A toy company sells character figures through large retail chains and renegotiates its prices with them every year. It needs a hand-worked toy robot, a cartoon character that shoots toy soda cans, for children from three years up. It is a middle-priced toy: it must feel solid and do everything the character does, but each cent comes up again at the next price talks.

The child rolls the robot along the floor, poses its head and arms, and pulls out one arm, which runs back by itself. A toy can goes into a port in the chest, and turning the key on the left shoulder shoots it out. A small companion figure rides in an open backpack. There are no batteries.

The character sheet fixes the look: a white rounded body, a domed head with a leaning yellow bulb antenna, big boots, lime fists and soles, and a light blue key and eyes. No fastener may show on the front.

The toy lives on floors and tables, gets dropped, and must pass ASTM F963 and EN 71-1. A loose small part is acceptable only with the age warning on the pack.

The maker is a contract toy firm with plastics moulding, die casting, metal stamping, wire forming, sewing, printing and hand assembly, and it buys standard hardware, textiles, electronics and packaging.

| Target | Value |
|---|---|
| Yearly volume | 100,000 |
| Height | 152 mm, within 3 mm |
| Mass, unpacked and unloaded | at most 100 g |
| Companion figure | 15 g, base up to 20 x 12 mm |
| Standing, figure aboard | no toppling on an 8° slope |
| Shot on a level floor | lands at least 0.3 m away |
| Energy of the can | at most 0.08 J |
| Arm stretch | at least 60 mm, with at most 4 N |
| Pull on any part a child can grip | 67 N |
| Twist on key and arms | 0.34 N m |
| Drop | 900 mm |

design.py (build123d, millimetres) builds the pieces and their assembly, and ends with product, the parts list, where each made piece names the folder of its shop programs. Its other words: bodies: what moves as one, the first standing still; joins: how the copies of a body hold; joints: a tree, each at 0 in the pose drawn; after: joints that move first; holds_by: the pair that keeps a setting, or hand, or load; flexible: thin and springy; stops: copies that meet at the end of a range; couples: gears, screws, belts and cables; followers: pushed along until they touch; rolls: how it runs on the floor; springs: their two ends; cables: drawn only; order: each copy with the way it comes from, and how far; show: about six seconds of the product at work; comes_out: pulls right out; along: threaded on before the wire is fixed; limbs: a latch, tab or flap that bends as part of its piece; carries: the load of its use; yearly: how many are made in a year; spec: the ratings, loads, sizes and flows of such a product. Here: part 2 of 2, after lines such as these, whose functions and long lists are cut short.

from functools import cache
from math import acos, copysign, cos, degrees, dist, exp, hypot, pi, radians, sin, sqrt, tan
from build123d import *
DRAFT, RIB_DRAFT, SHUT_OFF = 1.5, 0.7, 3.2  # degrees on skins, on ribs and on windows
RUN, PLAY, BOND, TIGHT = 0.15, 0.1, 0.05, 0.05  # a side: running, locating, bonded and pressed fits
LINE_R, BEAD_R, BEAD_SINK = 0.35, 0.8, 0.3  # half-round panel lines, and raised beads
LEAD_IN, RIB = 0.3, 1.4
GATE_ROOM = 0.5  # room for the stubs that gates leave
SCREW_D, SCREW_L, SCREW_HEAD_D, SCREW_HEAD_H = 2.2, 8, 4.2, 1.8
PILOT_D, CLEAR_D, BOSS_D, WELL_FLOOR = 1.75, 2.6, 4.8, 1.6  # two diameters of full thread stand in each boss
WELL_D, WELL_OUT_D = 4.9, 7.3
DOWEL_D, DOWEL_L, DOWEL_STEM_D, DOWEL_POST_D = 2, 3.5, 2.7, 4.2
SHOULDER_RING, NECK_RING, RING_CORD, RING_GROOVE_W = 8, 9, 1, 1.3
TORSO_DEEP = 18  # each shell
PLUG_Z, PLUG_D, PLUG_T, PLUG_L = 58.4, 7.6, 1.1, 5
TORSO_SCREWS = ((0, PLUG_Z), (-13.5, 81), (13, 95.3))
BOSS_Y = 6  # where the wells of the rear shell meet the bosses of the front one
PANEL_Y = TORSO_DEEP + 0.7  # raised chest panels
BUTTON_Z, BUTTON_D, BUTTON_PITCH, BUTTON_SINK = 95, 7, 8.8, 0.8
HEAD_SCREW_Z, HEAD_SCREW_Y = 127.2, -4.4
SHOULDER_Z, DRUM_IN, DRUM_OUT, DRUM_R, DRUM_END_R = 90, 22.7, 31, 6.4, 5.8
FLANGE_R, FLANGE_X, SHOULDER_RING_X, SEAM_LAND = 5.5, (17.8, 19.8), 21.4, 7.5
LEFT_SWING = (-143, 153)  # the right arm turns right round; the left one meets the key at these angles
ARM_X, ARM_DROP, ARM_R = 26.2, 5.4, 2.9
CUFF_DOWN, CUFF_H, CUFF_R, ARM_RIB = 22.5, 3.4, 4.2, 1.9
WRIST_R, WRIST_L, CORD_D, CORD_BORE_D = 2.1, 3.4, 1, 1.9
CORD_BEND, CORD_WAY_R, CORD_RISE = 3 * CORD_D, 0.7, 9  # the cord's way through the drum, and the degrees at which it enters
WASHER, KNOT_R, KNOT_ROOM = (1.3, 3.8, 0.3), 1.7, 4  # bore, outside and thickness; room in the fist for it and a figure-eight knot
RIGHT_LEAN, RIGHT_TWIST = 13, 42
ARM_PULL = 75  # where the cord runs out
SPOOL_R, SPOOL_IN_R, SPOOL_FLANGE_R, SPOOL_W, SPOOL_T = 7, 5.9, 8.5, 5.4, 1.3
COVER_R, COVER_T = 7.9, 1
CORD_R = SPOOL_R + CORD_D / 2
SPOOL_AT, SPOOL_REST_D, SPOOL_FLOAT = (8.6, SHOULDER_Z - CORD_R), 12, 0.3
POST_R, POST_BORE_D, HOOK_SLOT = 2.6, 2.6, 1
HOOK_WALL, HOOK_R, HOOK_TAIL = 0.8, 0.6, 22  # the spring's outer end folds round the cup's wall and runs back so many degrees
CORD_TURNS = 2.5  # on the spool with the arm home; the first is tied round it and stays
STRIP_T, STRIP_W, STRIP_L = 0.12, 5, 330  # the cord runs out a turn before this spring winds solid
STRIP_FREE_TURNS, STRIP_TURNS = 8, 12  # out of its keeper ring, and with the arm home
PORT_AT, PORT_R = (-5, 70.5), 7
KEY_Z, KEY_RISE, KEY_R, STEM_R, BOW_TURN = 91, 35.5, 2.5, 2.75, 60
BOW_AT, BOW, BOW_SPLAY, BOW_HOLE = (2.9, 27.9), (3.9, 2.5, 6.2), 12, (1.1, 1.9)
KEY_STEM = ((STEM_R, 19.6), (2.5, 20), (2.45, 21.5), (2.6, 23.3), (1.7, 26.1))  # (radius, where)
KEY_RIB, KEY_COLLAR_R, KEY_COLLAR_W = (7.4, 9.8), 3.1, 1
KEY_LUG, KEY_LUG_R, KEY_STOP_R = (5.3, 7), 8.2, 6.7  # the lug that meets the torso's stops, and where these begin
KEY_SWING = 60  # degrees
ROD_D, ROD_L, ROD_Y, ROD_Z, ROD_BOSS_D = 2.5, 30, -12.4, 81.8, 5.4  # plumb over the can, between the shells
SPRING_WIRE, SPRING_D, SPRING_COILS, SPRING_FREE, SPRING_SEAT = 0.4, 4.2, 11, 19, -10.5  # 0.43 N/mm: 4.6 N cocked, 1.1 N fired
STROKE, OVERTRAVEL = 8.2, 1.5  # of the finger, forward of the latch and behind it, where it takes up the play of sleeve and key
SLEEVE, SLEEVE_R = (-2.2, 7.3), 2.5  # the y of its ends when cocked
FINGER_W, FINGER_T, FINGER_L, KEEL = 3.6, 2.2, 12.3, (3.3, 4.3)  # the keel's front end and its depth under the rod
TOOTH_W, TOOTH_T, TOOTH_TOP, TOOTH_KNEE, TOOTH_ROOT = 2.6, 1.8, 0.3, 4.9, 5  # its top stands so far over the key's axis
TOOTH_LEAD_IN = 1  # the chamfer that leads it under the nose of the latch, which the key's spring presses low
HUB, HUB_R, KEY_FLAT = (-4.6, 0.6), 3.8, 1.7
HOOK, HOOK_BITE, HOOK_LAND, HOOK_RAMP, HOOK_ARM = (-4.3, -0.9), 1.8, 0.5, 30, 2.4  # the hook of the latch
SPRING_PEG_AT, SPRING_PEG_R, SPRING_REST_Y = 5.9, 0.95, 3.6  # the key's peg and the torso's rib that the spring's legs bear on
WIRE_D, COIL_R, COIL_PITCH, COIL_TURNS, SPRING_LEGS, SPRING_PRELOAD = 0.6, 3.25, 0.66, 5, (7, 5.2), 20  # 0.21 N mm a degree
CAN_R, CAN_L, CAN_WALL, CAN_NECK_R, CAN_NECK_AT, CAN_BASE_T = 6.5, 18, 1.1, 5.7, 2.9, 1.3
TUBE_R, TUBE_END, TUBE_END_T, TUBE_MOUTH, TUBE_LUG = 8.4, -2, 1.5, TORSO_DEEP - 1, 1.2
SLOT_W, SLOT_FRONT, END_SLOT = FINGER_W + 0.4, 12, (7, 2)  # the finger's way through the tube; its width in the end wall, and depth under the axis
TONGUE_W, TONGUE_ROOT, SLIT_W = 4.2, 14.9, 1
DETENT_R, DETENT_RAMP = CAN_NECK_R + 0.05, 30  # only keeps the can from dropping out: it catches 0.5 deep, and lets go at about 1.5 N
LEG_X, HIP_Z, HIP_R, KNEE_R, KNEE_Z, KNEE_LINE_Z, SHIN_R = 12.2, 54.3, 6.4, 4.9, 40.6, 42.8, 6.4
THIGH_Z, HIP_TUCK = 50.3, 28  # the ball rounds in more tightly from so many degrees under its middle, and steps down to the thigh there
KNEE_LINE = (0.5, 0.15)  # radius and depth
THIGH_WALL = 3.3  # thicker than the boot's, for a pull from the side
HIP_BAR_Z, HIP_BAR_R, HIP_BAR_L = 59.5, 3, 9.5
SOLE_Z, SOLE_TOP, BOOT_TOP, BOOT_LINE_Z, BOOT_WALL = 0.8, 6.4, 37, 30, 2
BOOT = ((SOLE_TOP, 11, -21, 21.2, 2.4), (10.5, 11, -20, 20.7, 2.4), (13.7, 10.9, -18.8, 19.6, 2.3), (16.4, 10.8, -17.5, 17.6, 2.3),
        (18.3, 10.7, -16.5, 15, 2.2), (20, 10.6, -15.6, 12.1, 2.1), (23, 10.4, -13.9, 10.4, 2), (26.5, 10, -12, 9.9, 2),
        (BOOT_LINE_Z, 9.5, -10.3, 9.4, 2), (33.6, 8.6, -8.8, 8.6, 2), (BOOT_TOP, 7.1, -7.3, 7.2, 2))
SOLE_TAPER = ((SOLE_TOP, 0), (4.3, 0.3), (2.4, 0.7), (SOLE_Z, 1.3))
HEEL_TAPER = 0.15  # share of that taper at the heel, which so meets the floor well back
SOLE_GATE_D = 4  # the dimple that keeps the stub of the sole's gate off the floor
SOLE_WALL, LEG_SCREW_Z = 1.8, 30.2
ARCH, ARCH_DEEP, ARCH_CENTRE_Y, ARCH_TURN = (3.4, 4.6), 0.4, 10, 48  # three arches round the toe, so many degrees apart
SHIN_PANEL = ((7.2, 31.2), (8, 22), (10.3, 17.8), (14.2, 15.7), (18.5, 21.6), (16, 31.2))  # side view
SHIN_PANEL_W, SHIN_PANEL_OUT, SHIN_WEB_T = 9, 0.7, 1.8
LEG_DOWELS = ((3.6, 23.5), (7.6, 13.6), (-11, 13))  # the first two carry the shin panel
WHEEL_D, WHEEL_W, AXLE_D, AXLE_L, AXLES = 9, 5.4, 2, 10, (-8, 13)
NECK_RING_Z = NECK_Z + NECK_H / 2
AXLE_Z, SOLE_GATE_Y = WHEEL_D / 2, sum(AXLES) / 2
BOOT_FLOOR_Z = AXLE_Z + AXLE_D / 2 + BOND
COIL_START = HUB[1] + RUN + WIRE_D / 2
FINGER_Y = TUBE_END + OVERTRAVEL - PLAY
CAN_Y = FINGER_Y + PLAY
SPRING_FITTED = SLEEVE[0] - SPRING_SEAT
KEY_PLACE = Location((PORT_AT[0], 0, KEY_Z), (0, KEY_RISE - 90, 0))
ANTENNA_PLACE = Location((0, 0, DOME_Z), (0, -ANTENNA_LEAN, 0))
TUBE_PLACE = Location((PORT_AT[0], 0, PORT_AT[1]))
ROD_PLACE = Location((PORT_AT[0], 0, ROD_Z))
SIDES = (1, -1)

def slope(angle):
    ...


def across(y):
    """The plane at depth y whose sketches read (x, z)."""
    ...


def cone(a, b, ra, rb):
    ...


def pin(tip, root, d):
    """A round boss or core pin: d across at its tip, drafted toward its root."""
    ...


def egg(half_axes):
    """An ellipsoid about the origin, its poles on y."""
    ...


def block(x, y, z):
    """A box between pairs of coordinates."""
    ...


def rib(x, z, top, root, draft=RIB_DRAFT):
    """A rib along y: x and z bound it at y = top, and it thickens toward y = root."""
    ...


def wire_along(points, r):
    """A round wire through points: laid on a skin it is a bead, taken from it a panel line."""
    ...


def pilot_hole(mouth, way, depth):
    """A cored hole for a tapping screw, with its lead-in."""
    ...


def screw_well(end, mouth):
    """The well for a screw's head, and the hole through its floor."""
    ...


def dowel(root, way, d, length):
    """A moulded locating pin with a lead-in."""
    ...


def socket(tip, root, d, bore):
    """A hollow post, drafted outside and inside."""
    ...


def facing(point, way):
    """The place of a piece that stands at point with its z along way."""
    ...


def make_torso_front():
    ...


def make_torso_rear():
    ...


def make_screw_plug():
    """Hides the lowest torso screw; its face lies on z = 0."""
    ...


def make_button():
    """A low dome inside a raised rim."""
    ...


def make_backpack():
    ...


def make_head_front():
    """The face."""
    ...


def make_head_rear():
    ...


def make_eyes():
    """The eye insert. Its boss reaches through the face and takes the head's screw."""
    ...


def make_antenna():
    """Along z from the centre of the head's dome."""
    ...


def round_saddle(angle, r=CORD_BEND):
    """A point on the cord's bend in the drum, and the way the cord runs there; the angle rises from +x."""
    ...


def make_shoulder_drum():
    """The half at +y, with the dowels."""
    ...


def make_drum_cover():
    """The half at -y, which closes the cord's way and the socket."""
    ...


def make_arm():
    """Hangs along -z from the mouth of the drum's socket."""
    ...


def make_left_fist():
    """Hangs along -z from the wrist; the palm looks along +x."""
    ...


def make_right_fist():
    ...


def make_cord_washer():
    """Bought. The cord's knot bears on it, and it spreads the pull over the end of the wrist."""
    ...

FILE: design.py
def sector(r0, r1, z0, z1, start, end):
    """A piece of a ring about z, between two angles."""
    with BuildPart() as piece:
        with BuildSketch(Plane.XZ.rotated((0, 0, start))):
            Polygon((r0, z0), (r1, z0), (r1, z1), (r0, z1), align=None)
        revolve(axis=Axis.Z, revolution_arc=end - start)
    return piece.part


def make_spool():
    """A cup for the spiral spring; the cord winds between its two flanges, and z = 0 is the middle of that track."""
    half, bore, top = SPOOL_W / 2, POST_R + RUN + 0.05, SPOOL_W / 2 + SPOOL_T
    ledge, nose = SPOOL_IN_R + HOOK_WALL, -sqrt((HOOK_R - STRIP_T / 2) ** 2 - (HOOK_WALL / 2) ** 2)
    with BuildPart() as spool:
        with BuildSketch(Plane.XZ):
            Polygon((bore, -top), (SPOOL_FLANGE_R, -top), (SPOOL_FLANGE_R, -half - 0.2), (SPOOL_R, -half), (SPOOL_R, half), (SPOOL_FLANGE_R, half + 0.2),
                    (SPOOL_FLANGE_R, top), (SPOOL_IN_R + LEAD_IN, top), (SPOOL_IN_R, top - LEAD_IN), (SPOOL_IN_R, half), (SPOOL_IN_R - 0.05, -half),
                    (bore, -half), align=None)
        revolve(axis=Axis.Z)
        # The spring's hook drops in from above: through a slot, round the wall's end, and into a recess under the cord
        add(block((SPOOL_IN_R - 1, ledge + 0.8), (nose - HOOK_SLOT, nose), (-half + 0.01, top)), mode=Mode.SUBTRACT)
        add(sector(ledge, ledge + 0.9, -half + 0.01, top, -8, HOOK_TAIL + 4), mode=Mode.SUBTRACT)
        # The tail of the cord's loop is knotted behind this notch, so that the loop can't slip round
        add(block((-CORD_D * 0.55, CORD_D * 0.55), (-SPOOL_R - 0.1, -SPOOL_FLANGE_R - 1), (-top, 0)), mode=Mode.SUBTRACT)
    return spool.part


def make_spool_cover():
    """Pressed into the cup over the spring and its hook. Its plug is deeper than the spool can float between the shells."""
    half, bore, plug, top = SPOOL_W / 2, POST_R + RUN, SPOOL_IN_R + TIGHT, SPOOL_W / 2 + SPOOL_T
    with BuildPart() as cover:
        with BuildSketch(Plane.XZ):
            Polygon((bore + LEAD_IN, half - 0.2), (plug - LEAD_IN, half - 0.2), (plug, half + 0.1), (plug, top), (COVER_R, top), (COVER_R, top + COVER_T),
                    (bore, top + COVER_T), (bore, half + 0.1), align=None)
        revolve(axis=Axis.Z)
    return cover.part


def make_spiral_spring():
    """Bought. Its inner end lies in the post's slot, and its outer end is a return hook round the cup's wall."""
    # With the arm home it is wound two turns on from slack in the cup, and pulls about 1.4 N; its coils are drawn evenly spaced
    hook, foot = SPOOL_IN_R + HOOK_WALL / 2, -SPOOL_W / 2 + PLAY
    first, last, tail = POST_R + 0.2, hook - HOOK_R, hook + HOOK_R
    step = (last - first) / STRIP_TURNS / 2
    stations = [(first + k * step) * (-1) ** k for k in range(2 * STRIP_TURNS + 1)] + [tail]
    with BuildPart() as spring:
        with BuildSketch(Plane.XY.offset(foot)):
            for k, (a, b) in enumerate(zip(stations, stations[1:])):
                with BuildSketch(mode=Mode.PRIVATE) as turn:
                    with Locations(((a + b) / 2, 0)):
                        Circle(abs(b - a) / 2 + STRIP_T / 2)
                        Circle(abs(b - a) / 2 - STRIP_T / 2, mode=Mode.SUBTRACT)
                    split(bisect_by=Plane.XZ, keep=Keep.BOTTOM if k % 2 else Keep.TOP)
                add(turn.sketch)
            Rectangle(first + STRIP_T / 2, STRIP_T, align=(Align.MIN, Align.CENTER))
        extrude(amount=STRIP_W)
        add(sector(tail - STRIP_T / 2, tail + STRIP_T / 2, foot, foot + STRIP_W, 0, HOOK_TAIL))
    return spring.part


# ---------------------------------------------------------------- launcher

def make_key():
    """Along z, the bow in the plane y = 0. A collar lies on each side of the torso's bearing rib."""
    lobes = [Location((s * BOW_AT[0], 0, BOW_AT[1]), (0, s * BOW_SPLAY, 0)) for s in SIDES]
    mouths = [Wire([Edge.make_ellipse(BOW_HOLE[1] + out, BOW_HOLE[0] + out, Plane((0, y, 0), x_dir=(0, 0, 1), z_dir=(0, 1, 0)))])
              for y, out in ((-3, 0.4), (0, -0.2), (3, 0.4))]
    end, collar = HUB[0] + 2 * PLAY, KEY_RIB[1] + RUN
    with BuildPart() as key:
        with BuildSketch(Plane.XZ):
            Polygon((0, end), (KEY_R - LEAD_IN, end), (KEY_R, end + LEAD_IN), (KEY_R, collar), (STEM_R, collar), *KEY_STEM, (0, BOW_AT[1] - 0.4), align=None)
            for low, high in ((KEY_LUG[0], KEY_RIB[0] - RUN), (collar, collar + KEY_COLLAR_W)):
                with Locations((0, low)):
                    Rectangle(KEY_COLLAR_R, high - low, align=Align.MIN)
        revolve(axis=Axis.Z)
        # The flat that drives the latch, the stop lug, and on that the peg that winds the spring
        add(block((-KEY_R, KEY_R), (KEY_FLAT, KEY_R + 1), HUB), mode=Mode.SUBTRACT)
        add(block((-KEY_LUG_R, -0.5), (-KEY_R, KEY_R), KEY_LUG))
        add(cone((-SPRING_PEG_AT, 0, KEY_LUG[0]), (-SPRING_PEG_AT, 0, KEY_LUG[0] - 1.8), SPRING_PEG_R, SPRING_PEG_R))
        add([place * egg(BOW) for place in lobes])
        for place in lobes:
            add(place * Solid.make_loft(mouths, ruled=True), mode=Mode.SUBTRACT)
    return key.part


def make_latch():
    """The hub is pressed on the key's flat, along z. The hook reaches forward over the finger's tooth, which pulls in line with the shaft
    and so can't lift it; the tooth lifts it by its ramp on the way back."""
    (foot, top), catch = HUB, SLEEVE[1]
    tip, under = TOOTH_TOP - HOOK_BITE, TOOTH_TOP + 2 * RUN
    nose = catch + HOOK_LAND + (under + 0.4 - tip) / slope(HOOK_RAMP)
    with BuildPart() as latch:
        with BuildSketch(Plane.XY.offset(HOOK[0])) as hook:
            Polygon((under, 0), (under + HOOK_ARM, 0), (under + HOOK_ARM, catch + 2), (under + 1.2, nose), (under + 0.4, nose),
                    (tip, catch + HOOK_LAND), (tip, catch), (under, catch), align=None)
            fillet(hook.vertices().sort_by_distance((under, catch, 0))[0], 0.3)
        extrude(amount=HOOK[1] - HOOK[0], taper=RIB_DRAFT)
        add(pin((0, 0, top), (0, 0, foot), 2 * HUB_R - 0.1))
        with BuildSketch(Plane.XY.offset(foot).rotated((0, 0, BOW_TURN))):
            Circle(KEY_R - TIGHT)
            with Locations((0, KEY_FLAT)):
                Rectangle(2 * KEY_R, KEY_R, align=(Align.CENTER, Align.MIN), mode=Mode.SUBTRACT)
        extrude(amount=top - foot, mode=Mode.SUBTRACT)
    return latch.part


def make_finger():
    """The striker, as cocked: a sleeve on the guide rod along y, a blade that hangs into the can tube behind the can,
    a keel in the tube's slot, and a tooth for the latch."""
    (rear, front), (keel_front, keel) = SLEEVE, KEEL
    top = KEY_Z - ROD_Z + TOOTH_TOP / cos(radians(KEY_RISE))
    crest = Plane((0, front - TOOTH_T + TOOTH_LEAD_IN, top), z_dir=(slope(KEY_RISE), 0, 1))
    with BuildPart() as tooth:
        with BuildSketch(Plane.YZ):
            Polygon((front - TOOTH_ROOT, 0), (front, 0), (front, top - 0.6), (front - TOOTH_T, top - 0.6),
                    (front - TOOTH_T, TOOTH_KNEE), (front - TOOTH_ROOT, SLEEVE_R - 1.3), align=None)
        extrude(amount=TOOTH_W)
        # The crest lies parallel to the key's shaft, and its rear edge is chamfered all along
        split(bisect_by=crest, keep=Keep.BOTTOM)
        split(bisect_by=Plane(crest.origin, z_dir=crest.z_dir + Vector(0, -1, 0)), keep=Keep.BOTTOM)
    with BuildPart() as finger:
        with BuildSketch(across(FINGER_Y)) as blade:
            with Locations((0, -SLEEVE_R)):
                Rectangle(FINGER_W, FINGER_L - SLEEVE_R, align=(Align.CENTER, Align.MAX))
            fillet(blade.vertices().group_by(Axis.Y)[0], 0.9)
        extrude(amount=FINGER_T)
        add(block((-FINGER_W / 2, FINGER_W / 2), (rear, keel_front), (-keel, 0)))
        add([cone((0, rear, 0), (0, front, 0), SLEEVE_R, SLEEVE_R), tooth.part])
        add(pin((0, rear, 0), (0, front, 0), ROD_D + 2 * PLAY), mode=Mode.SUBTRACT)
    return finger.part


def make_firing_spring():
    """As cocked."""
    with BuildPart() as spring:
        with BuildSketch():
            Circle(SPRING_D / 2)
            Circle(SPRING_D / 2 - SPRING_WIRE, mode=Mode.SUBTRACT)
        extrude(amount=SPRING_FITTED)
    return spring.part


def key_spring_path():
    """Centre line of the left-handed key spring at rest: the leg on the torso's rib, the coils, the leg on the key's peg."""
    end = BOW_TURN + 180 + degrees(acos((COIL_R + WIRE_D / 2 + SPRING_PEG_R) / SPRING_PEG_AT))
    turns = COIL_TURNS + -end % 360 / 360
    coil = Edge.make_helix(COIL_PITCH, COIL_PITCH * turns, COIL_R, center=(0, 0, COIL_START), lefthand=True)
    first, last = (Vector((coil % at).X, (coil % at).Y).normalized() * SPRING_LEGS[at] for at in (0, 1))
    return [Edge.make_line(coil @ 0 - first, coil @ 0), coil, Edge.make_line(coil @ 1, coil @ 1 + last)]


def make_key_spring():
    """Turns the key back."""
    first, coil, last = key_spring_path()
    with BuildPart() as spring:
        for run, end in ((first, 0), (coil, 0), (last, 1)):
            with BuildSketch(Plane(run @ 0, z_dir=coil % end)):
                Circle(WIRE_D / 2)
            sweep(path=run, is_frenet=True)
    return spring.part


def finger_slot():
    """The finger's way through the top of the can tube."""
    return block((-SLOT_W / 2, SLOT_W / 2), (TUBE_END - TUBE_END_T - 1, SLOT_FRONT), (4, TUBE_R + 2))


def tongue_slits():
    """The slits that free the can tube's detent tongue."""
    return [rib((-TUBE_R - 2, -DETENT_R + 0.2), (s * TONGUE_W / 2, s * (TONGUE_W / 2 + SLIT_W)), TONGUE_ROOT, TUBE_END - TUBE_END_T - 1) for s in SIDES]


def make_can_tube():
    """Along y, about the port's axis. A tongue at -x clicks into the can's neck."""
    back, bore = TUBE_END - TUBE_END_T, PORT_R - 0.25
    with BuildPart() as tube:
        add(cone((0, back, 0), (0, TUBE_MOUTH, 0), TUBE_R - 0.27, TUBE_R))
        add(block((PORT_R + 0.2, TUBE_R + TUBE_LUG), (TUBE_MOUTH - 2.5, TUBE_MOUTH), (-1, 1)))
        add(cone((0, TUBE_END, 0), (0, TUBE_MOUTH, 0), bore, PORT_R), mode=Mode.SUBTRACT)
        # The finger's slot runs through the top and down the end wall
        add(finger_slot(), mode=Mode.SUBTRACT)
        with BuildSketch(across(TUBE_END + 0.5)):
            with Locations((0, -END_SLOT[1])):
                RectangleRounded(END_SLOT[0], 2 * TUBE_R, 2, align=(Align.CENTER, Align.MIN))
        extrude(amount=TUBE_END_T + 1, mode=Mode.SUBTRACT)
        # Detent tongue, freed by two slits and a window in the end wall
        add(tongue_slits(), mode=Mode.SUBTRACT)
        add(block((-10, -DETENT_R + 0.2), (back - 1, TUBE_END + 0.4), (-TONGUE_W / 2 - 0.5, TONGUE_W / 2 + 0.5)), mode=Mode.SUBTRACT)
        with BuildSketch():
            crest = CAN_Y + CAN_NECK_AT
            lead_in = (PORT_R - DETENT_R) / slope(DETENT_RAMP)
            Polygon((-PORT_R, crest - 1.6), (-DETENT_R, crest - 0.2), (-DETENT_R, crest + 0.2), (-PORT_R, crest + 0.2 + lead_in), align=None)
        extrude(amount=1.3, both=True)
    return tube.part


def make_can():
    """Stands on z = 0, with a neck at each end for the detent, wide enough for the finger's overtravel."""
    low, high, flank = CAN_NECK_AT - 0.3, CAN_NECK_AT + 0.3 + OVERTRAVEL, (CAN_R - CAN_NECK_R) / slope(DETENT_RAMP)
    neck = ((CAN_R, 0.4), (CAN_R, low - flank), (CAN_NECK_R, low), (CAN_NECK_R, high), (CAN_R, high + flank))
    bore = CAN_NECK_R - CAN_WALL
    with BuildPart() as can:
        with BuildSketch(Plane.XZ):
            Polygon((bore, 0), (CAN_R - 0.5, 0.05), *neck, *((r, CAN_L - z) for r, z in neck[::-1]),
                    (CAN_R - 0.5, CAN_L), (CAN_R - 1.2, CAN_L), (CAN_R - 1.4, CAN_L - 0.4), (0, CAN_L - 0.4),
                    (0, CAN_L - 1.8), (bore - 0.2, CAN_L - 1.8), (bore, CAN_BASE_T + 1), align=None)
        revolve(axis=Axis.Z)
        with BuildSketch(Plane.XY.offset(CAN_L - 0.4)):
            SlotOverall(6, 3)
            with Locations((1.4, 0)):
                Circle(0.8, mode=Mode.SUBTRACT)
        extrude(amount=0.3)
    return can.part


def make_can_base():
    r = CAN_NECK_R - CAN_WALL - BOND
    with BuildPart() as base:
        with BuildSketch(Plane.XZ):
            Polygon((0, 0), (r, 0), (r, CAN_BASE_T + 0.6), (r - 0.3, CAN_BASE_T + 1),
                    (r - 1.1, CAN_BASE_T + 1), (r - 1.2, CAN_BASE_T), (0, CAN_BASE_T), align=None)
        revolve(axis=Axis.Z)
    return base.part


# ---------------------------------------------------------------- legs

def boot_edge(z, half, heel, toe, full):
    """The +x half of the boot's section, from heel to toe."""
    turns = [radians(a) for a in (-72, -52, -32, -14, 0, 14, 32, 52, 72)]
    middle, long = (heel + toe) / 2, (toe - heel) / 2
    reach = [(abs(cos(t)) ** full + abs(sin(t)) ** full) ** (-1 / full) for t in turns]
    points = [(0, heel, z), *((half * r * cos(t), middle + long * r * sin(t), z) for t, r in zip(turns, reach)), (0, toe, z)]
    lean = slope(DRAFT)
    return Edge.make_spline([Vector(p) for p in points], [Vector(half, half * lean, 0) * pi / 180, Vector(-half, half * lean, 0) * pi / 180],
                            parameters=[-90, *(degrees(t) for t in turns), 90], scale=False)


def boot_section(z, half, heel, toe, full, whole=False):
    edge = boot_edge(z, half, heel, toe, full)
    return Wire([edge, edge.mirror(Plane.YZ) if whole else Edge.make_line(edge @ 1, edge @ 0)])


def footprint(z, inset, taper=0.0, whole=False):
    _, half, heel, toe, full = BOOT[0]
    return boot_section(z, half - inset - taper, heel + inset + taper * HEEL_TAPER, toe - inset - taper, full, whole)


@cache
def boot_skin(inset=0.0):
    """The +x half of the boot, inset under its skin."""
    rows = []
    for k, (z, half, heel, toe, full) in enumerate(BOOT):
        a, b = BOOT[max(k - 1, 0)], BOOT[min(k + 1, len(BOOT) - 1)]
        side, back, front = (inset * hypot(1, (b[i] - a[i]) / (b[0] - a[0])) for i in (1, 2, 3))
        rows.append(boot_section(z, half - side, heel + back, toe - front, full))
    return Solid.make_loft(rows)


def thigh(inset=0.0):
    """The +x half of hip ball, thigh, knee and the cone on the boot; inset is measured at the boot, and the wall grows from there."""
    r, knee, foot = *(outside - inset * THIGH_WALL / BOOT_WALL for outside in (HIP_R, KNEE_R)), SHIN_R - inset
    hip, (line_r, deep) = (r * cos(radians(HIP_TUCK)), HIP_Z - r * sin(radians(HIP_TUCK))), KNEE_LINE
    if inset:
        shin = [(0, BOOT_TOP - 4), (foot - 0.5, BOOT_TOP - 4), (knee, KNEE_Z - inset)]
    else:
        shin = [(0, BOOT_TOP - 1), (foot - 0.4, BOOT_TOP - 1), (foot - 0.4, BOOT_TOP + 0.4), (foot, BOOT_TOP + 0.6), (foot - 0.45, BOOT_TOP + 2.1), (knee, KNEE_Z)]
    with BuildPart() as half:
        with BuildSketch(Plane.YZ):
            with BuildLine():
                Polyline((0, HIP_Z + r), *shin, (knee, THIGH_Z + inset / 2))
                dome = ThreePointArc((0, HIP_Z + r), (r, HIP_Z), hip)
                TangentArc(hip, (knee, THIGH_Z + inset / 2), tangent=dome % 1)
            make_face()
            if not inset:
                # The knee's line is shallow and round, so that no crack starts from it
                with Locations((knee + line_r - deep, KNEE_LINE_Z)):
                    Circle(line_r, mode=Mode.SUBTRACT)
        revolve(axis=Axis((0, 0, 0), (0, 0, -1)), revolution_arc=180)
    return half.part


@cache
def leg_room(wall):
    """What lies more than wall under the outside of a leg half."""
    with BuildPart() as room:
        add(boot_skin(wall))
        split(bisect_by=Plane((0, 0, BOOT_FLOOR_Z + wall + 0.5), z_dir=(-slope(DRAFT), 0, 1)), keep=Keep.TOP)
        split(bisect_by=Plane((0, 0, BOOT_TOP - wall), z_dir=(slope(DRAFT), 0, 1)), keep=Keep.BOTTOM)
        add(thigh(wall))
    return room.part


def side_prism(points, x, out=0.0):
    """A side view (y, z) drawn out from the seam to x, grown by out and drafted."""
    with BuildPart() as prism:
        with BuildSketch(Plane.YZ):
            Polygon(*points, align=None)
            if out:
                offset(amount=out, kind=Kind.INTERSECTION)
        extrude(amount=x, taper=SHUT_OFF)
    return prism.part


def shin_window(out=0.0):
    top, _, _, end, outer, corner = SHIN_PANEL
    return side_prism(((4, top[1]), (4, 20), (end[0] - 2, end[1] - 2.7), outer, corner), SHIN_PANEL_W / 2 + PLAY + out, PLAY + out)


def wheel_wells(out=0.0):
    long, wide = WHEEL_D / 2 + 0.6, WHEEL_W / 2 + 0.5
    return [side_prism(((y - long, SOLE_Z), (y + long, SOLE_Z), (y + long, WHEEL_D), (y - long, WHEEL_D)), wide + out, out) for y in AXLES]


@cache
def leg_shell():
    """What all four leg halves share, as the half at +x."""
    with BuildPart() as shell:
        add(boot_skin())
        split(bisect_by=Plane((0, 0, SOLE_TOP + BOND), z_dir=(-slope(RIB_DRAFT), 0, 1)), keep=Keep.TOP)
        split(bisect_by=Plane((0, 0, BOOT_TOP - 0.01), z_dir=(slope(DRAFT), 0, 1)), keep=Keep.BOTTOM)
        line = [boot_edge(*next(row for row in BOOT if row[0] == BOOT_LINE_Z)) @ (k / 12) for k in range(13)]
        add(wire_along([(-line[1].X, line[1].Y, BOOT_LINE_Z), *line, (-line[-2].X, line[-2].Y, BOOT_LINE_Z)], LINE_R - 0.07), mode=Mode.SUBTRACT)
        add(thigh())
        # The bar that the torso's sockets hold, and the spigot for the sole
        with BuildSketch(Plane.YZ) as bar:
            with Locations((0, HIP_BAR_Z)):
                Rectangle(2 * HIP_BAR_L, HIP_BAR_R - 0.05, align=(Align.CENTER, Align.MIN))
            chamfer(bar.vertices().group_by(Axis.Y)[-1], 0.5)
        revolve(axis=Axis((0, 0, HIP_BAR_Z), (0, 1, 0)), revolution_arc=180)
        add(Solid.make_loft([footprint(BOOT_FLOOR_Z - 0.2, SOLE_WALL + 0.3), footprint(SOLE_TOP + 0.4, SOLE_WALL)], ruled=True))
        split(bisect_by=Plane((0, 0, BOOT_FLOOR_Z), z_dir=(-slope(RIB_DRAFT), 0, 1)), keep=Keep.TOP)
        add(leg_room(BOOT_WALL), mode=Mode.SUBTRACT)
        add([shin_window(), *wheel_wells()], mode=Mode.SUBTRACT)
    return shell.part


def leg_posts(d, bore=0.0):
    """Dowel posts; the two that carry the shin panel stop short of the seam."""
    posts = []
    for k, (y, z) in enumerate(LEG_DOWELS):
        tip, root = (SHIN_WEB_T / 2 + BOND if k < 2 else 0, y, z), (12, y, z)
        posts.append(socket(tip, root, d, bore) if bore else pin(tip, root, d))
    return posts


@cache
def make_right_outer_leg():
    screw = ((0, 0, LEG_SCREW_Z), (12, 0, LEG_SCREW_Z))
    with BuildPart() as inside:
        add([*leg_posts(DOWEL_STEM_D), pin(*screw, BOSS_D)])
        add(leg_room(BOOT_WALL / 2), mode=Mode.INTERSECT)
    with BuildPart() as leg:
        add([leg_shell(), inside.part])
        for k, (y, z) in enumerate(LEG_DOWELS):
            web = SHIN_WEB_T / 2 + BOND if k < 2 else 0
            add(dowel((web, y, z), (-1, 0, 0), DOWEL_D - 2 * BOND, DOWEL_L + 2 * web))
        add(pilot_hole(screw[0], (1, 0, 0), SCREW_L - WELL_FLOOR + 1), mode=Mode.SUBTRACT)
    return leg.part


@cache
def make_left_inner_leg():
    seam, outside = ((x, 0, LEG_SCREW_Z) for x in (0, 12))
    with BuildPart() as inside:
        add([*leg_posts(DOWEL_POST_D, DOWEL_D), pin(seam, outside, WELL_OUT_D)])
        add(leg_room(BOOT_WALL / 2), mode=Mode.INTERSECT)
    with BuildPart() as leg:
        add([leg_shell(), inside.part])
        add(screw_well(seam, outside), mode=Mode.SUBTRACT)
    return leg.part


def make_left_outer_leg():
    with BuildPart() as leg:
        add(make_right_outer_leg())
        mirror(about=Plane.YZ, mode=Mode.REPLACE)
    return leg.part


def make_right_inner_leg():
    with BuildPart() as leg:
        add(make_left_inner_leg())
        mirror(about=Plane.YZ, mode=Mode.REPLACE)
    return leg.part


def make_shin_panel():
    """The pedal on the front of each boot, with a web that hangs on two of the leg's dowels."""
    (uy, uz), (ly, lz) = LEG_DOWELS[:2]
    with BuildPart() as panel:
        add(boot_skin(-SHIN_PANEL_OUT))
        add(side_prism(SHIN_PANEL, SHIN_PANEL_W / 2), mode=Mode.INTERSECT)
        with BuildSketch(Plane.YZ):
            with Locations((uy, uz), (ly, lz)):
                Circle(DOWEL_POST_D / 2 + 0.1)
            with Locations((8.4, 25.2), (12.6, 17.6)):
                Circle(0.5)
            make_hull()
            with Locations((uy, uz), (ly, lz)):
                Circle(DOWEL_D / 2 + BOND, mode=Mode.SUBTRACT)
        extrude(amount=SHIN_WEB_T / 2)
        mirror(about=Plane.YZ)
    return panel.part


@cache
def sole_skin(inset=0.0):
    """The sole, inset under its skin."""
    return Solid.make_loft([footprint(z + inset * (SOLE_TOP - z) / (SOLE_TOP - SOLE_Z), inset, taper * (1 - inset / 4), whole=True)
                            for z, taper in SOLE_TAPER])


def make_sole():
    gap = WHEEL_W / 2 + 0.25
    with BuildPart() as bearers:
        with BuildSketch(Plane.XY.offset(BOOT_FLOOR_Z - BOND)):
            with Locations(*((0, y) for y in AXLES)):
                Rectangle(30, AXLE_D + 2.2)
        extrude(amount=-4)
        add(sole_skin(SOLE_WALL / 2), mode=Mode.INTERSECT)
    with BuildPart() as arches:
        for turn in (-ARCH_TURN, 0, ARCH_TURN):
            with BuildSketch(Plane((0, ARCH_CENTRE_Y, SOLE_Z), x_dir=(0, 0, 1), z_dir=(sin(radians(turn)), cos(radians(turn)), 0))):
                Ellipse(ARCH[1], ARCH[0] / 2)
            extrude(amount=BOOT[0][3])
        add(Solid.make_loft([footprint(z, ARCH_DEEP, taper, whole=True) for z, taper in (*SOLE_TAPER[:-1], (0, SOLE_TAPER[-1][1] + 0.3))]), mode=Mode.SUBTRACT)
    with BuildPart() as sole:
        add(sole_skin())
        add(arches.part, mode=Mode.SUBTRACT)
        add(sole_skin(SOLE_WALL), mode=Mode.SUBTRACT)
        add(bearers.part)
        # The gate's dimple, and a pad over it that keeps the floor even
        for z, d, mode in ((SOLE_Z + SOLE_WALL, SOLE_GATE_D + SOLE_WALL, Mode.ADD), (SOLE_Z, SOLE_GATE_D, Mode.SUBTRACT)):
            with BuildSketch(Plane.XY.offset(z)):
                with Locations((0, SOLE_GATE_Y)):
                    Circle(d / 2)
            extrude(amount=GATE_ROOM, taper=45, mode=mode)
        # Wheel openings, and slots for the axle pins
        with BuildSketch():
            with Locations(*((0, y) for y in AXLES)):
                RectangleRounded(2 * gap, WHEEL_D + 1, 0.6)
        extrude(amount=SOLE_TOP, mode=Mode.SUBTRACT)
        with BuildSketch(Plane.YZ):
            with Locations(*((y, AXLE_Z + 1 + BOND) for y in AXLES)):
                SlotCenterToCenter(2, AXLE_D + 2 * BOND, rotation=90)
        extrude(amount=AXLE_L / 2 + 2 * PLAY, both=True, mode=Mode.SUBTRACT)
    return sole.part

def make_wheel():
    """About z."""
    half, r, bore = WHEEL_W / 2, WHEEL_D / 2, AXLE_D / 2 + RUN
    side = ((r - 0.1, half - 1), (r - 0.6, half - 0.5), (bore + 1.2, half - 0.5), (bore + 1.1, half), (bore + 0.2, half), (bore, half - 0.2))
    with BuildPart() as wheel:
        with BuildSketch(Plane.XZ):
            Polygon((r, 0), *side, *((x, -z) for x, z in side[::-1]), align=None)
        revolve(axis=Axis.Z)
    return wheel.part


def o_ring(bore):
    with BuildPart() as ring:
        Torus((bore + RING_CORD) / 2, RING_CORD / 2)
    return ring.part


def make_shoulder_ring():
    """Bought: nitrile O-ring."""
    return o_ring(SHOULDER_RING)


def make_neck_ring():
    """Bought: nitrile O-ring."""
    return o_ring(NECK_RING)


def steel_pin(d, length):
    with BuildPart() as rod:
        Cylinder(d / 2, length, align=(Align.CENTER, Align.CENTER, Align.MIN))
        chamfer(rod.edges().filter_by(GeomType.CIRCLE), d / 10)
    return rod.part


def make_axle_pin():
    """Bought: ISO 2338 dowel pin."""
    return steel_pin(AXLE_D, AXLE_L)


def make_guide_rod():
    """Bought: ISO 2338 dowel pin, fitted with silicone grease."""
    return steel_pin(ROD_D, ROD_L)


def make_screw():
    """Bought: pan-head tapping screw with a cross recess."""
    r, head = SCREW_D / 2, SCREW_HEAD_D / 2
    with BuildPart() as screw:
        with BuildSketch(Plane.XZ):
            Polygon((0, -SCREW_L), (0.2, -SCREW_L), (r, -SCREW_L + 0.8 * SCREW_D), (r, 0),
                    (head, 0), (head, 1.05), (1.4, SCREW_HEAD_H), (0, SCREW_HEAD_H), align=None)
        revolve(axis=Axis.Z)
        with BuildSketch(Plane.XY.offset(SCREW_HEAD_H)):
            Rectangle(2.4, 0.6)
            Rectangle(0.6, 2.4)
        extrude(amount=-1.1, mode=Mode.SUBTRACT)
    return screw.part


RIGHT_SEAT, LEFT_SEAT = ((s * ARM_X, 0, SHOULDER_Z - ARM_DROP) for s in SIDES)
RIGHT_ARM = Pos(RIGHT_SEAT) * Rot(0, -RIGHT_LEAN, 0) * Rot(0, 0, RIGHT_TWIST)
LEFT_ARM = Pos(LEFT_SEAT)
WRIST = Pos(0, 0, -CUFF_DOWN - CUFF_H)
SPOOL_PLACE = Location((SPOOL_AT[0], 0, SPOOL_AT[1]), (90, 0, 0))
CAN_PLACE = Location((PORT_AT[0], CAN_Y, PORT_AT[1]), (-90, 0, 0))
WHEEL_CENTRES = [(s * LEG_X, y, AXLE_Z) for s in SIDES for y in AXLES]

if __name__ == "__main__":
    drum, cover, arm, panel, sole, button = make_shoulder_drum(), make_drum_cover(), make_arm(), make_shin_panel(), make_sole(), make_button()
    wheel, axle, screw, ring = make_wheel(), make_axle_pin(), make_screw(), make_shoulder_ring()
    assembly = Compound(children=[
        Location() * make_torso_front(),  # Torso front-1
        Location() * make_torso_rear(),  # Torso rear-1
        Location() * make_backpack(),  # Backpack-1
        facing((0, -TORSO_DEEP, PLUG_Z), (0, 1, 0)) * make_screw_plug(),  # Screw plug-1
        *[facing((k * BUTTON_PITCH, PANEL_Y - BUTTON_SINK, BUTTON_Z), (0, 1, 0)) * button for k in (-1, 0, 1)],  # Button
        Location() * make_head_front(),  # Head front-1
        Location() * make_head_rear(),  # Head rear-1
        Location() * make_eyes(),  # Eyes-1
        ANTENNA_PLACE * make_antenna(),  # Antenna-1
        KEY_PLACE * Rot(0, 0, BOW_TURN) * make_key(),  # Key-1
        KEY_PLACE * make_latch(),  # Latch-1
        ROD_PLACE * make_finger(),  # Finger-1
        ROD_PLACE * facing((0, ROD_Y, 0), (0, 1, 0)) * make_guide_rod(),  # Guide rod-1
        ROD_PLACE * facing((0, SPRING_SEAT, 0), (0, 1, 0)) * make_firing_spring(),  # Firing spring-1
        KEY_PLACE * make_key_spring(),  # Key spring-1
        TUBE_PLACE * make_can_tube(),  # Can tube-1
        CAN_PLACE * make_can(),  # Can-1
        CAN_PLACE * make_can_base(),  # Can base-1
        Location((0, 0, SHOULDER_Z)) * drum,  # Shoulder drum-1
        Location((0, 0, SHOULDER_Z), (0, 0, 180)) * drum,  # Shoulder drum-2
        Location((0, 0, SHOULDER_Z)) * cover,  # Drum cover-1
        Location((0, 0, SHOULDER_Z), (0, 0, 180)) * cover,  # Drum cover-2
        *[facing((s * SHOULDER_RING_X, 0, SHOULDER_Z), (1, 0, 0)) * ring for s in SIDES],  # Shoulder ring
        Pos(0, 0, NECK_RING_Z) * make_neck_ring(),  # Neck ring-1
        RIGHT_ARM * arm,  # Arm-1
        LEFT_ARM * arm,  # Arm-2
        RIGHT_ARM * WRIST * Pos(0, 0, -WRIST_L) * make_cord_washer(),  # Cord washer-1
        RIGHT_ARM * WRIST * make_right_fist(),  # Right fist-1
        LEFT_ARM * WRIST * make_left_fist(),  # Left fist-1
        SPOOL_PLACE * make_spool(),  # Spool-1
        SPOOL_PLACE * make_spool_cover(),  # Spool cover-1
        SPOOL_PLACE * make_spiral_spring(),  # Spiral spring-1
        Pos(LEG_X, 0, 0) * make_right_outer_leg(),  # Right outer leg-1
        Pos(LEG_X, 0, 0) * make_right_inner_leg(),  # Right inner leg-1
        Pos(-LEG_X, 0, 0) * make_left_outer_leg(),  # Left outer leg-1
        Pos(-LEG_X, 0, 0) * make_left_inner_leg(),  # Left inner leg-1
        *[Pos(s * LEG_X, 0, 0) * panel for s in SIDES],  # Shin panel
        *[Pos(s * LEG_X, 0, 0) * sole for s in SIDES],  # Sole
        *[facing(centre, (1, 0, 0)) * wheel for centre in WHEEL_CENTRES],  # Wheel
        *[facing((x - AXLE_L / 2, y, z), (1, 0, 0)) * axle for x, y, z in WHEEL_CENTRES],  # Axle pin
        *[facing((x, BOSS_Y - WELL_FLOOR, z), (0, -1, 0)) * screw for x, z in TORSO_SCREWS],  # Screw
        *[facing((s * (LEG_X - WELL_FLOOR), 0, LEG_SCREW_Z), (-s, 0, 0)) * screw for s in SIDES],  # Screw
        facing((0, HEAD_SCREW_Y, HEAD_SCREW_Z), (0, -1, 0)) * screw,  # Screw-6
    ])

WHITE, LIME, YELLOW, BLUE, PALE_BLUE, RED = (f"{c} plastic" for c in ("#ebebf2", "#d9e018", "#f0cf10", "#5fc6ea", "#86d3e0", "#d8342c"))
# Arms, fists and antenna are sized for plasticised, phthalate-free PVC of Shore A 95 and 15 MPa, which shrinks about 1.2%;
MOULDED = {
    "Torso front": ("ABS", WHITE), "Torso rear": ("ABS", WHITE), "Backpack": ("ABS", WHITE), "Screw plug": ("ABS", WHITE), "Button": ("ABS", LIME),
    "Head front": ("ABS", WHITE), "Head rear": ("ABS", WHITE), "Eyes": ("ABS", PALE_BLUE), "Antenna": ("PVC", YELLOW),
    "Key": ("acetal (POM)", BLUE), "Latch": ("acetal (POM)", BLUE), "Finger": ("acetal (POM)", BLUE),
    "Can tube": ("ABS", WHITE), "Can": ("ABS", RED), "Can base": ("ABS", RED),
    "Shoulder drum": ("ABS", WHITE), "Drum cover": ("ABS", WHITE), "Arm": ("PVC", WHITE), "Right fist": ("PVC", LIME), "Left fist": ("PVC", LIME),
    "Spool": ("acetal (POM)", WHITE), "Spool cover": ("acetal (POM)", WHITE), "Wheel": ("acetal (POM)", WHITE),
    "Right outer leg": ("ABS", WHITE), "Right inner leg": ("ABS", WHITE), "Left outer leg": ("ABS", WHITE), "Left inner leg": ("ABS", WHITE),
    "Shin panel": ("ABS", LIME), "Sole": ("ABS", LIME),
}
FRONT, BACK, UP, DOWN = [0, 1, 0], [0, -1, 0], [0, 0, 1], [0, 0, -1]
KEY_AXIS, ARM_AXIS = KEY_PLACE.z_axis.direction, -RIGHT_ARM.z_axis.direction
WHEELS = ("right rear wheel", "right front wheel", "left rear wheel", "left front wheel")
TOY_PULL, TOY_TORQUE = 67, 0.34  # N and N m, the tension test of ASTM F963 and the torque test of EN 71-1
KEY_RELEASE, CAN_FLIGHT = 20, 40
SPOOL_RATIO = degrees(1 / CORD_R)  # degrees for each mm of cord


def spot(place, *point):
    return list((place * Pos(*point)).position)


def put(names, way, travel, **words):
    return {"put": names if isinstance(names, list) else [names], "from": list(way), "travel": travel, **words}


def stretch(ring):
    """An O-ring is stretched open over a flange and drops into its groove."""
    return {"put": [ring], "in_place": "opened"}


def leg_steps(side, name, k):
    """A leg is closed round its shin panel, then takes its sole with the wheels in it."""
    inward, wheels = [-side, 0, 0], (2 * k - 1, 2 * k)
    axles = [{"group": f"axle {n}", "steps": [{"put": [f"Wheel-{n}"]}, put(f"Axle pin-{n}", [1, 0, 0], 12)]} for n in wheels]
    foot = {"group": f"{name} sole", "steps": [{"put": [f"Sole-{k}"]}, *(put(f"@axle {n}", UP, 15) for n in wheels)]}
    leg = {"group": f"{name} leg", "steps": [
        {"put": [f"{name.title()} outer leg-1"]}, put(f"Shin panel-{k}", inward, 15), put(f"{name.title()} inner leg-1", inward, 15),
        put(f"Screw-{3 + k}", inward, 20), put(f"@{name} sole", DOWN, 15)]}
    return [*axles, foot, leg]


def drum_steps(k, way):
    """A drum's halves are bonded together, and its O-ring goes on."""
    return [{"put": [f"Shoulder drum-{k}"]}, put(f"Drum cover-{k}", way, 10), stretch(f"Shoulder ring-{k}")]


def cord_in_drum():
    """The cord's way over the saddle of the right drum."""
    bend = (round_saddle(angle) for angle in (90 + CORD_RISE, (90 + CORD_RISE + RIGHT_LEAN) / 2, RIGHT_LEAN))
    return [["right drum", spot(Pos(0, 0, SHOULDER_Z), *point), list(way)] for point, way in bend]


def cord_on_spool():
    """The turns of cord on the spool, from its knot to where it leaves at the top."""
    steps = round(CORD_TURNS * 8)
    angles = [radians(90 + CORD_RISE + 45 * (steps - k)) for k in range(steps + 1)]
    return [["spool", spot(SPOOL_PLACE, CORD_R * cos(a), CORD_R * sin(a), (k / steps - 1) * (SPOOL_W - CORD_D) / 2), [sin(a), 0, -cos(a)]]
            for k, a in enumerate(angles)]


SPRING_PATH = key_spring_path()
product = {
    "name": "Soda shooting toy robot",
    "yearly": 100000,
    "pieces": {
        **{name: {"folder": name.lower().replace(" ", "_"), "material": material, "finish": finish} for name, (material, finish) in MOULDED.items()},
        "Key spring": {"folder": "key_spring", "material": "spring steel", "finish": "steel", "flexible": True},
        "Firing spring": {"folder": "firing_spring", "material": "spring steel", "finish": "steel"},
        "Guide rod": {"bought": f"ISO2338 {ROD_D}x{ROD_L}"},
        "Spiral spring": {"bought": f"flat spiral spring {STRIP_T} x {STRIP_W} x {STRIP_L}, {STRIP_FREE_TURNS} turns free",
                          "material": "stainless spring steel 301", "finish": "stainless steel", "flexible": True},
        "Shoulder ring": {"bought": f"ORING {SHOULDER_RING}x{RING_CORD}"},
        "Neck ring": {"bought": f"ORING {NECK_RING}x{RING_CORD}"},
        "Cord washer": {"bought": "washer DIN 125 M1.2, {} x {} x {}".format(*WASHER), "material": "stainless steel 304", "finish": "stainless steel"},
        "Axle pin": {"bought": "ISO2338 2x10"},
        "Screw": {"bought": "TAPPING 2.2x8"},
    },
    "bodies": {
        "torso": ["Torso front-1"],
        "head": ["Head front-1", "Head rear-1", "Eyes-1", "Antenna-1", "Screw-6"],
        "key": ["Key-1", "Latch-1"],
        "finger": ["Finger-1"],
        "can": ["Can-1", "Can base-1"],
        "left arm": ["Shoulder drum-2", "Drum cover-2", "Shoulder ring-2", "Arm-2", "Left fist-1"],
        "right drum": ["Shoulder drum-1", "Drum cover-1", "Shoulder ring-1"],
        "right arm": ["Arm-1", "Cord washer-1", "Right fist-1"],
        "spool": ["Spool-1", "Spool cover-1"],
        **{name: [f"Wheel-{k}"] for k, name in enumerate(WHEELS, 1)},
    },
    # Every glue join is a solvent bond. The legs are fixed in the torso, so that the four axles stay parallel and the toy rolls straight
    "joins": [
        *([f"Button-{k}", "Torso front-1", "glue"] for k in (1, 2, 3)),
        ["Can tube-1", "Torso front-1", "glue"], ["Backpack-1", "Torso rear-1", "glue"], ["Screw plug-1", "Torso rear-1", "glue"],
        ["Head rear-1", "Head front-1", "glue"], ["Antenna-1", "Head front-1", "glue"], ["Antenna-1", "Head rear-1", "glue"],
        ["Spool cover-1", "Spool-1", "press"], ["Latch-1", "Key-1", "press"], ["Can base-1", "Can-1", "glue"],
        *([f"Drum cover-{k}", f"Shoulder drum-{k}", "glue"] for k in (1, 2)),
        ["Arm-2", "Shoulder drum-2", "glue"], ["Arm-2", "Drum cover-2", "glue"], ["Left fist-1", "Arm-2", "glue"], ["Right fist-1", "Arm-1", "glue"],
        *([f"{side} outer leg-1", f"{side} inner leg-1", "glue"] for side in ("Right", "Left")),
        *([f"{side} {half} leg-1", other, "glue"] for k, side in ((1, "Right"), (2, "Left")) for half in ("outer", "inner") for other in (f"Sole-{k}", "Torso front-1")),
    ],
    "joints": [
        {"name": "neck", "type": "hinge", "on": "torso", "moves": "head", "at": [0, 0, NECK_RING_Z], "axis": UP, "holds_by": ["Neck ring-1", "Head front-1"]},
        {"name": "left shoulder", "type": "hinge", "on": "torso", "moves": "left arm", "at": [-DRUM_IN, 0, SHOULDER_Z], "axis": [1, 0, 0],
         "range": list(LEFT_SWING), "holds_by": ["Shoulder ring-2", "Torso front-1"]},
        # The right shoulder turns without end: its cord leaves along the axis, and sheds its twist whenever the arm hangs on it
        {"name": "right shoulder", "type": "hinge", "on": "torso", "moves": "right drum", "at": [DRUM_IN, 0, SHOULDER_Z], "axis": [1, 0, 0],
         "holds_by": ["Shoulder ring-1", "Torso front-1"]},
        # The socket guides the right arm for the first millimetres; from there it hangs on its cord, whose end is its stop
        {"name": "arm pull", "type": "slide", "on": "right drum", "moves": "right arm", "at": list(RIGHT_SEAT), "axis": list(ARM_AXIS),
         "range": [0, ARM_PULL], "after": {"right shoulder": 90}, "comes_out": True},
        # The spool turns only as far as the cord pays out, about 1.6 turns
        {"name": "spool", "type": "hinge", "on": "torso", "moves": "spool", "at": spot(SPOOL_PLACE, 0, 0, 0), "axis": FRONT},
        {"name": "key", "type": "hinge", "on": "torso", "moves": "key", "at": spot(KEY_PLACE, 0, 0, sum(KEY_RIB) / 2), "axis": list(-KEY_AXIS),
         "range": [0, KEY_SWING], "holds_by": "hand"},
        {"name": "finger", "type": "slide", "on": "torso", "moves": "finger", "at": spot(ROD_PLACE, 0, sum(SLEEVE) / 2, 0), "axis": FRONT,
         "range": [-OVERTRAVEL, STROKE], "after": {"key": KEY_SWING}, "holds_by": ["Latch-1", "Finger-1"]},
        # The can sits against the finger, which carries it through the stroke; from there it flies on alone. Past the port it falls
        {"name": "can", "type": "slide", "on": "finger", "moves": "can", "at": spot(CAN_PLACE, 0, 0, CAN_L / 2), "axis": FRONT,
         "range": [0, CAN_FLIGHT], "comes_out": True, "holds_by": ["detent", "Can-1"]},
        *({"name": name, "type": "hinge", "on": "torso", "moves": name, "at": list(centre), "axis": [1, 0, 0]} for name, centre in zip(WHEELS, WHEEL_CENTRES)),
    ],
    "stops": [
        {"joint": "key", "at": 0, "between": ["Key-1", "Torso rear-1"]}, {"joint": "key", "at": KEY_SWING, "between": ["Key-1", "Torso front-1"]},
        {"joint": "finger", "at": -OVERTRAVEL, "between": ["Finger-1", "Torso rear-1"]}, {"joint": "finger", "at": STROKE, "between": ["Finger-1", "Torso front-1"]},
        *({"joint": "left shoulder", "at": angle, "between": ["Arm-2", "Key-1"]} for angle in LEFT_SWING),
        {"joint": "arm pull", "at": 0, "between": ["Arm-1", "Shoulder drum-1"]}, {"joint": "can", "at": 0, "between": ["Can-1", "Finger-1"]},
    ],
    # In the last few millimetres the cord swings about its knot and the ratio no longer holds
    "couples": [{"follows": "spool", "drive": "arm pull", "ratio": SPOOL_RATIO, "cable": True}],
    "limbs": [{"name": "detent", "of": "Can tube-1", "box": [[-TUBE_R - 1, TUBE_END, -TONGUE_W / 2 - 0.4], [-DETENT_R + 0.3, TONGUE_ROOT, TONGUE_W / 2 + 0.4]],
               "at": [-(PORT_R + TUBE_R) / 2, TONGUE_ROOT, 0], "axis": DOWN, "range": [0, 6]}],
    "followers": [{"joint": "detent", "between": ["Can tube-1", "Can-1"], "toward": -1}],
    "springs": [
        {"copy": "Key spring-1", "from": ["key", spot(KEY_PLACE, *SPRING_PATH[2] @ 1)], "to": ["torso", spot(KEY_PLACE, *SPRING_PATH[0] @ 0)]},
        {"copy": "Firing spring-1", "from": ["torso", spot(ROD_PLACE, 0, SPRING_SEAT, 0)], "to": ["finger", spot(ROD_PLACE, 0, SLEEVE[0], 0)]},
        {"copy": "Spiral spring-1", "from": ["torso", spot(SPOOL_PLACE, 0, 0, 0)], "to": ["spool", spot(SPOOL_PLACE, SPOOL_IN_R + HOOK_WALL / 2, -HOOK_R, 0)]},
    ],
    # The arm's cord, braided polyester of 300 N: tied round the spool, over the drum's saddle, down the arm and through the washer
    # to a heat-sealed figure-eight knot in the fist
    "cables": [{"d": CORD_D, "finish": "white fabric", "through": [
        *cord_on_spool(), *cord_in_drum(), ["right arm", spot(RIGHT_ARM, 0, 0, 0), list(ARM_AXIS)],
        ["right arm", spot(RIGHT_ARM * WRIST, 0, 0, -WRIST_L - KNOT_ROOM / 2), list(ARM_AXIS)]]}],
    "rolls": {"along": FRONT, "wheels": [[name, f"Wheel-{k}"] for k, name in enumerate(WHEELS, 1)]},
    "order": [
        *leg_steps(1, "right", 1), *leg_steps(-1, "left", 2),
        {"group": "launcher", "steps": [{"put": ["Key-1"]}, put("Key spring-1", -KEY_AXIS, 15), put("Latch-1", -KEY_AXIS, 15)]},
        {"group": "left arm", "steps": [*drum_steps(2, FRONT), put("Arm-2", DOWN, 10), put("Left fist-1", DOWN, 10)]},
        {"group": "right drum", "steps": drum_steps(1, BACK)},
        {"group": "can", "steps": [{"put": ["Can-1"]}, put("Can base-1", BACK, 10)]},
        {"put": ["Torso front-1"]},
        put(["Button-1", "Button-2", "Button-3"], FRONT, 10),
        put("Can tube-1", BACK, 30),
        put("Guide rod-1", BACK, 20),
        put("Finger-1", BACK, 30),
        # The finger lies at the front of its stroke while the key goes in, and is first cocked by the can
        put("@launcher", BACK, 40, aside={"Finger-1": [0, STROKE, 0]}),
        put("Firing spring-1", BACK, 20),
        # The spool comes with its cord tied on and two spare turns wound on it. The spring goes in slack from its keeper ring, both ends in view
        put("Spool-1", BACK, 40),
        put("Spiral spring-1", BACK, 20),
        put("Spool cover-1", BACK, 20),
        # The cord's tail is pushed through the right drum and hangs out of it; the key is held by its bow while the rear shell goes on
        *(put(f"@{group}", BACK, 40) for group in ("left arm", "right drum", "right leg", "left leg")),
        put("Torso rear-1", BACK, 40),
        put(["Screw-1", "Screw-2", "Screw-3"], BACK, 30),
        # Drawing the two spare turns out of the shut torso winds the spring. Arm and washer are threaded on, and the cord is knotted at its mark and cut
        put("Arm-1", ARM_AXIS, 15),
        put("Cord washer-1", ARM_AXIS, 10),
        put("Right fist-1", ARM_AXIS, 10),
        put("Screw plug-1", BACK, 15),
        put("Backpack-1", BACK, 15),
        stretch("Neck ring-1"),
        put("Head front-1", FRONT, 25),
        put("Eyes-1", FRONT, 30),
        put("Antenna-1", BACK, 20),
        put("Head rear-1", BACK, 25),
        put("Screw-6", BACK, 20),
        put("@can", FRONT, 30),
    ],
    "show": [
        {"move": {"roll": 50, "neck": 45, "left shoulder": 90}, "seconds": 1},
        {"move": {"neck": 0, "left shoulder": -45, "right shoulder": 90}, "seconds": 0.8},
        {"move": {"arm pull": ARM_PULL}, "seconds": 0.8},
        {"move": {"arm pull": 0}, "seconds": 0.4},
        {"move": {"key": KEY_SWING}, "seconds": 0.6},
        {"move": {"finger": STROKE}, "seconds": 0.1},
        {"move": {"can": CAN_FLIGHT}, "seconds": 0.2},
        {"move": {"key": 0, "right shoulder": 360, "left shoulder": 0}, "seconds": 1.1},
        {"move": {"can": 0}, "seconds": 0.5},
        {"move": {"finger": 5.6}, "seconds": 0.1},
        {"move": {"finger": 2, "key": KEY_RELEASE}, "seconds": 0.2},
        {"move": {"finger": 0}, "seconds": 0.1},
        {"move": {"key": 0}, "seconds": 0.1},
    ],
    "carries": [{"on": ["Backpack-1"], "newtons": 0.15}],
    "spec": {"grams": 85, "size": [None, None, 152], "use": "toy", "drop_mm": 900,
             "work": [{"drive": "finger", "by": "spring", "out": "finger", "travel": STROKE}],
             # The tension test pulls along each piece that stands out, and then square to it; the soft arms and antenna bend into line with either pull
             "loads": [*({"joint": joint, "newton_metres": TOY_TORQUE} for joint in ("key", "left shoulder", "right shoulder")),
                       {"on": "Key-1", "newtons": TOY_PULL, "way": FRONT, "at": spot(KEY_PLACE, 0, 0, BOW_AT[1])},
                       {"on": "Sole-1", "newtons": TOY_PULL, "way": [1, 0, 0], "at": [LEG_X, 0, (SOLE_Z + SOLE_TOP) / 2]},
                       *({"on": copy, "newtons": TOY_PULL, "way": list(way)}
                         for copy, way in (("Key-1", KEY_AXIS), ("Antenna-1", ANTENNA_PLACE.z_axis.direction), ("Left fist-1", DOWN),
                                           ("Right fist-1", ARM_AXIS), ("Spool-1", [1, 0, 0]), ("Sole-2", DOWN)))]},
}
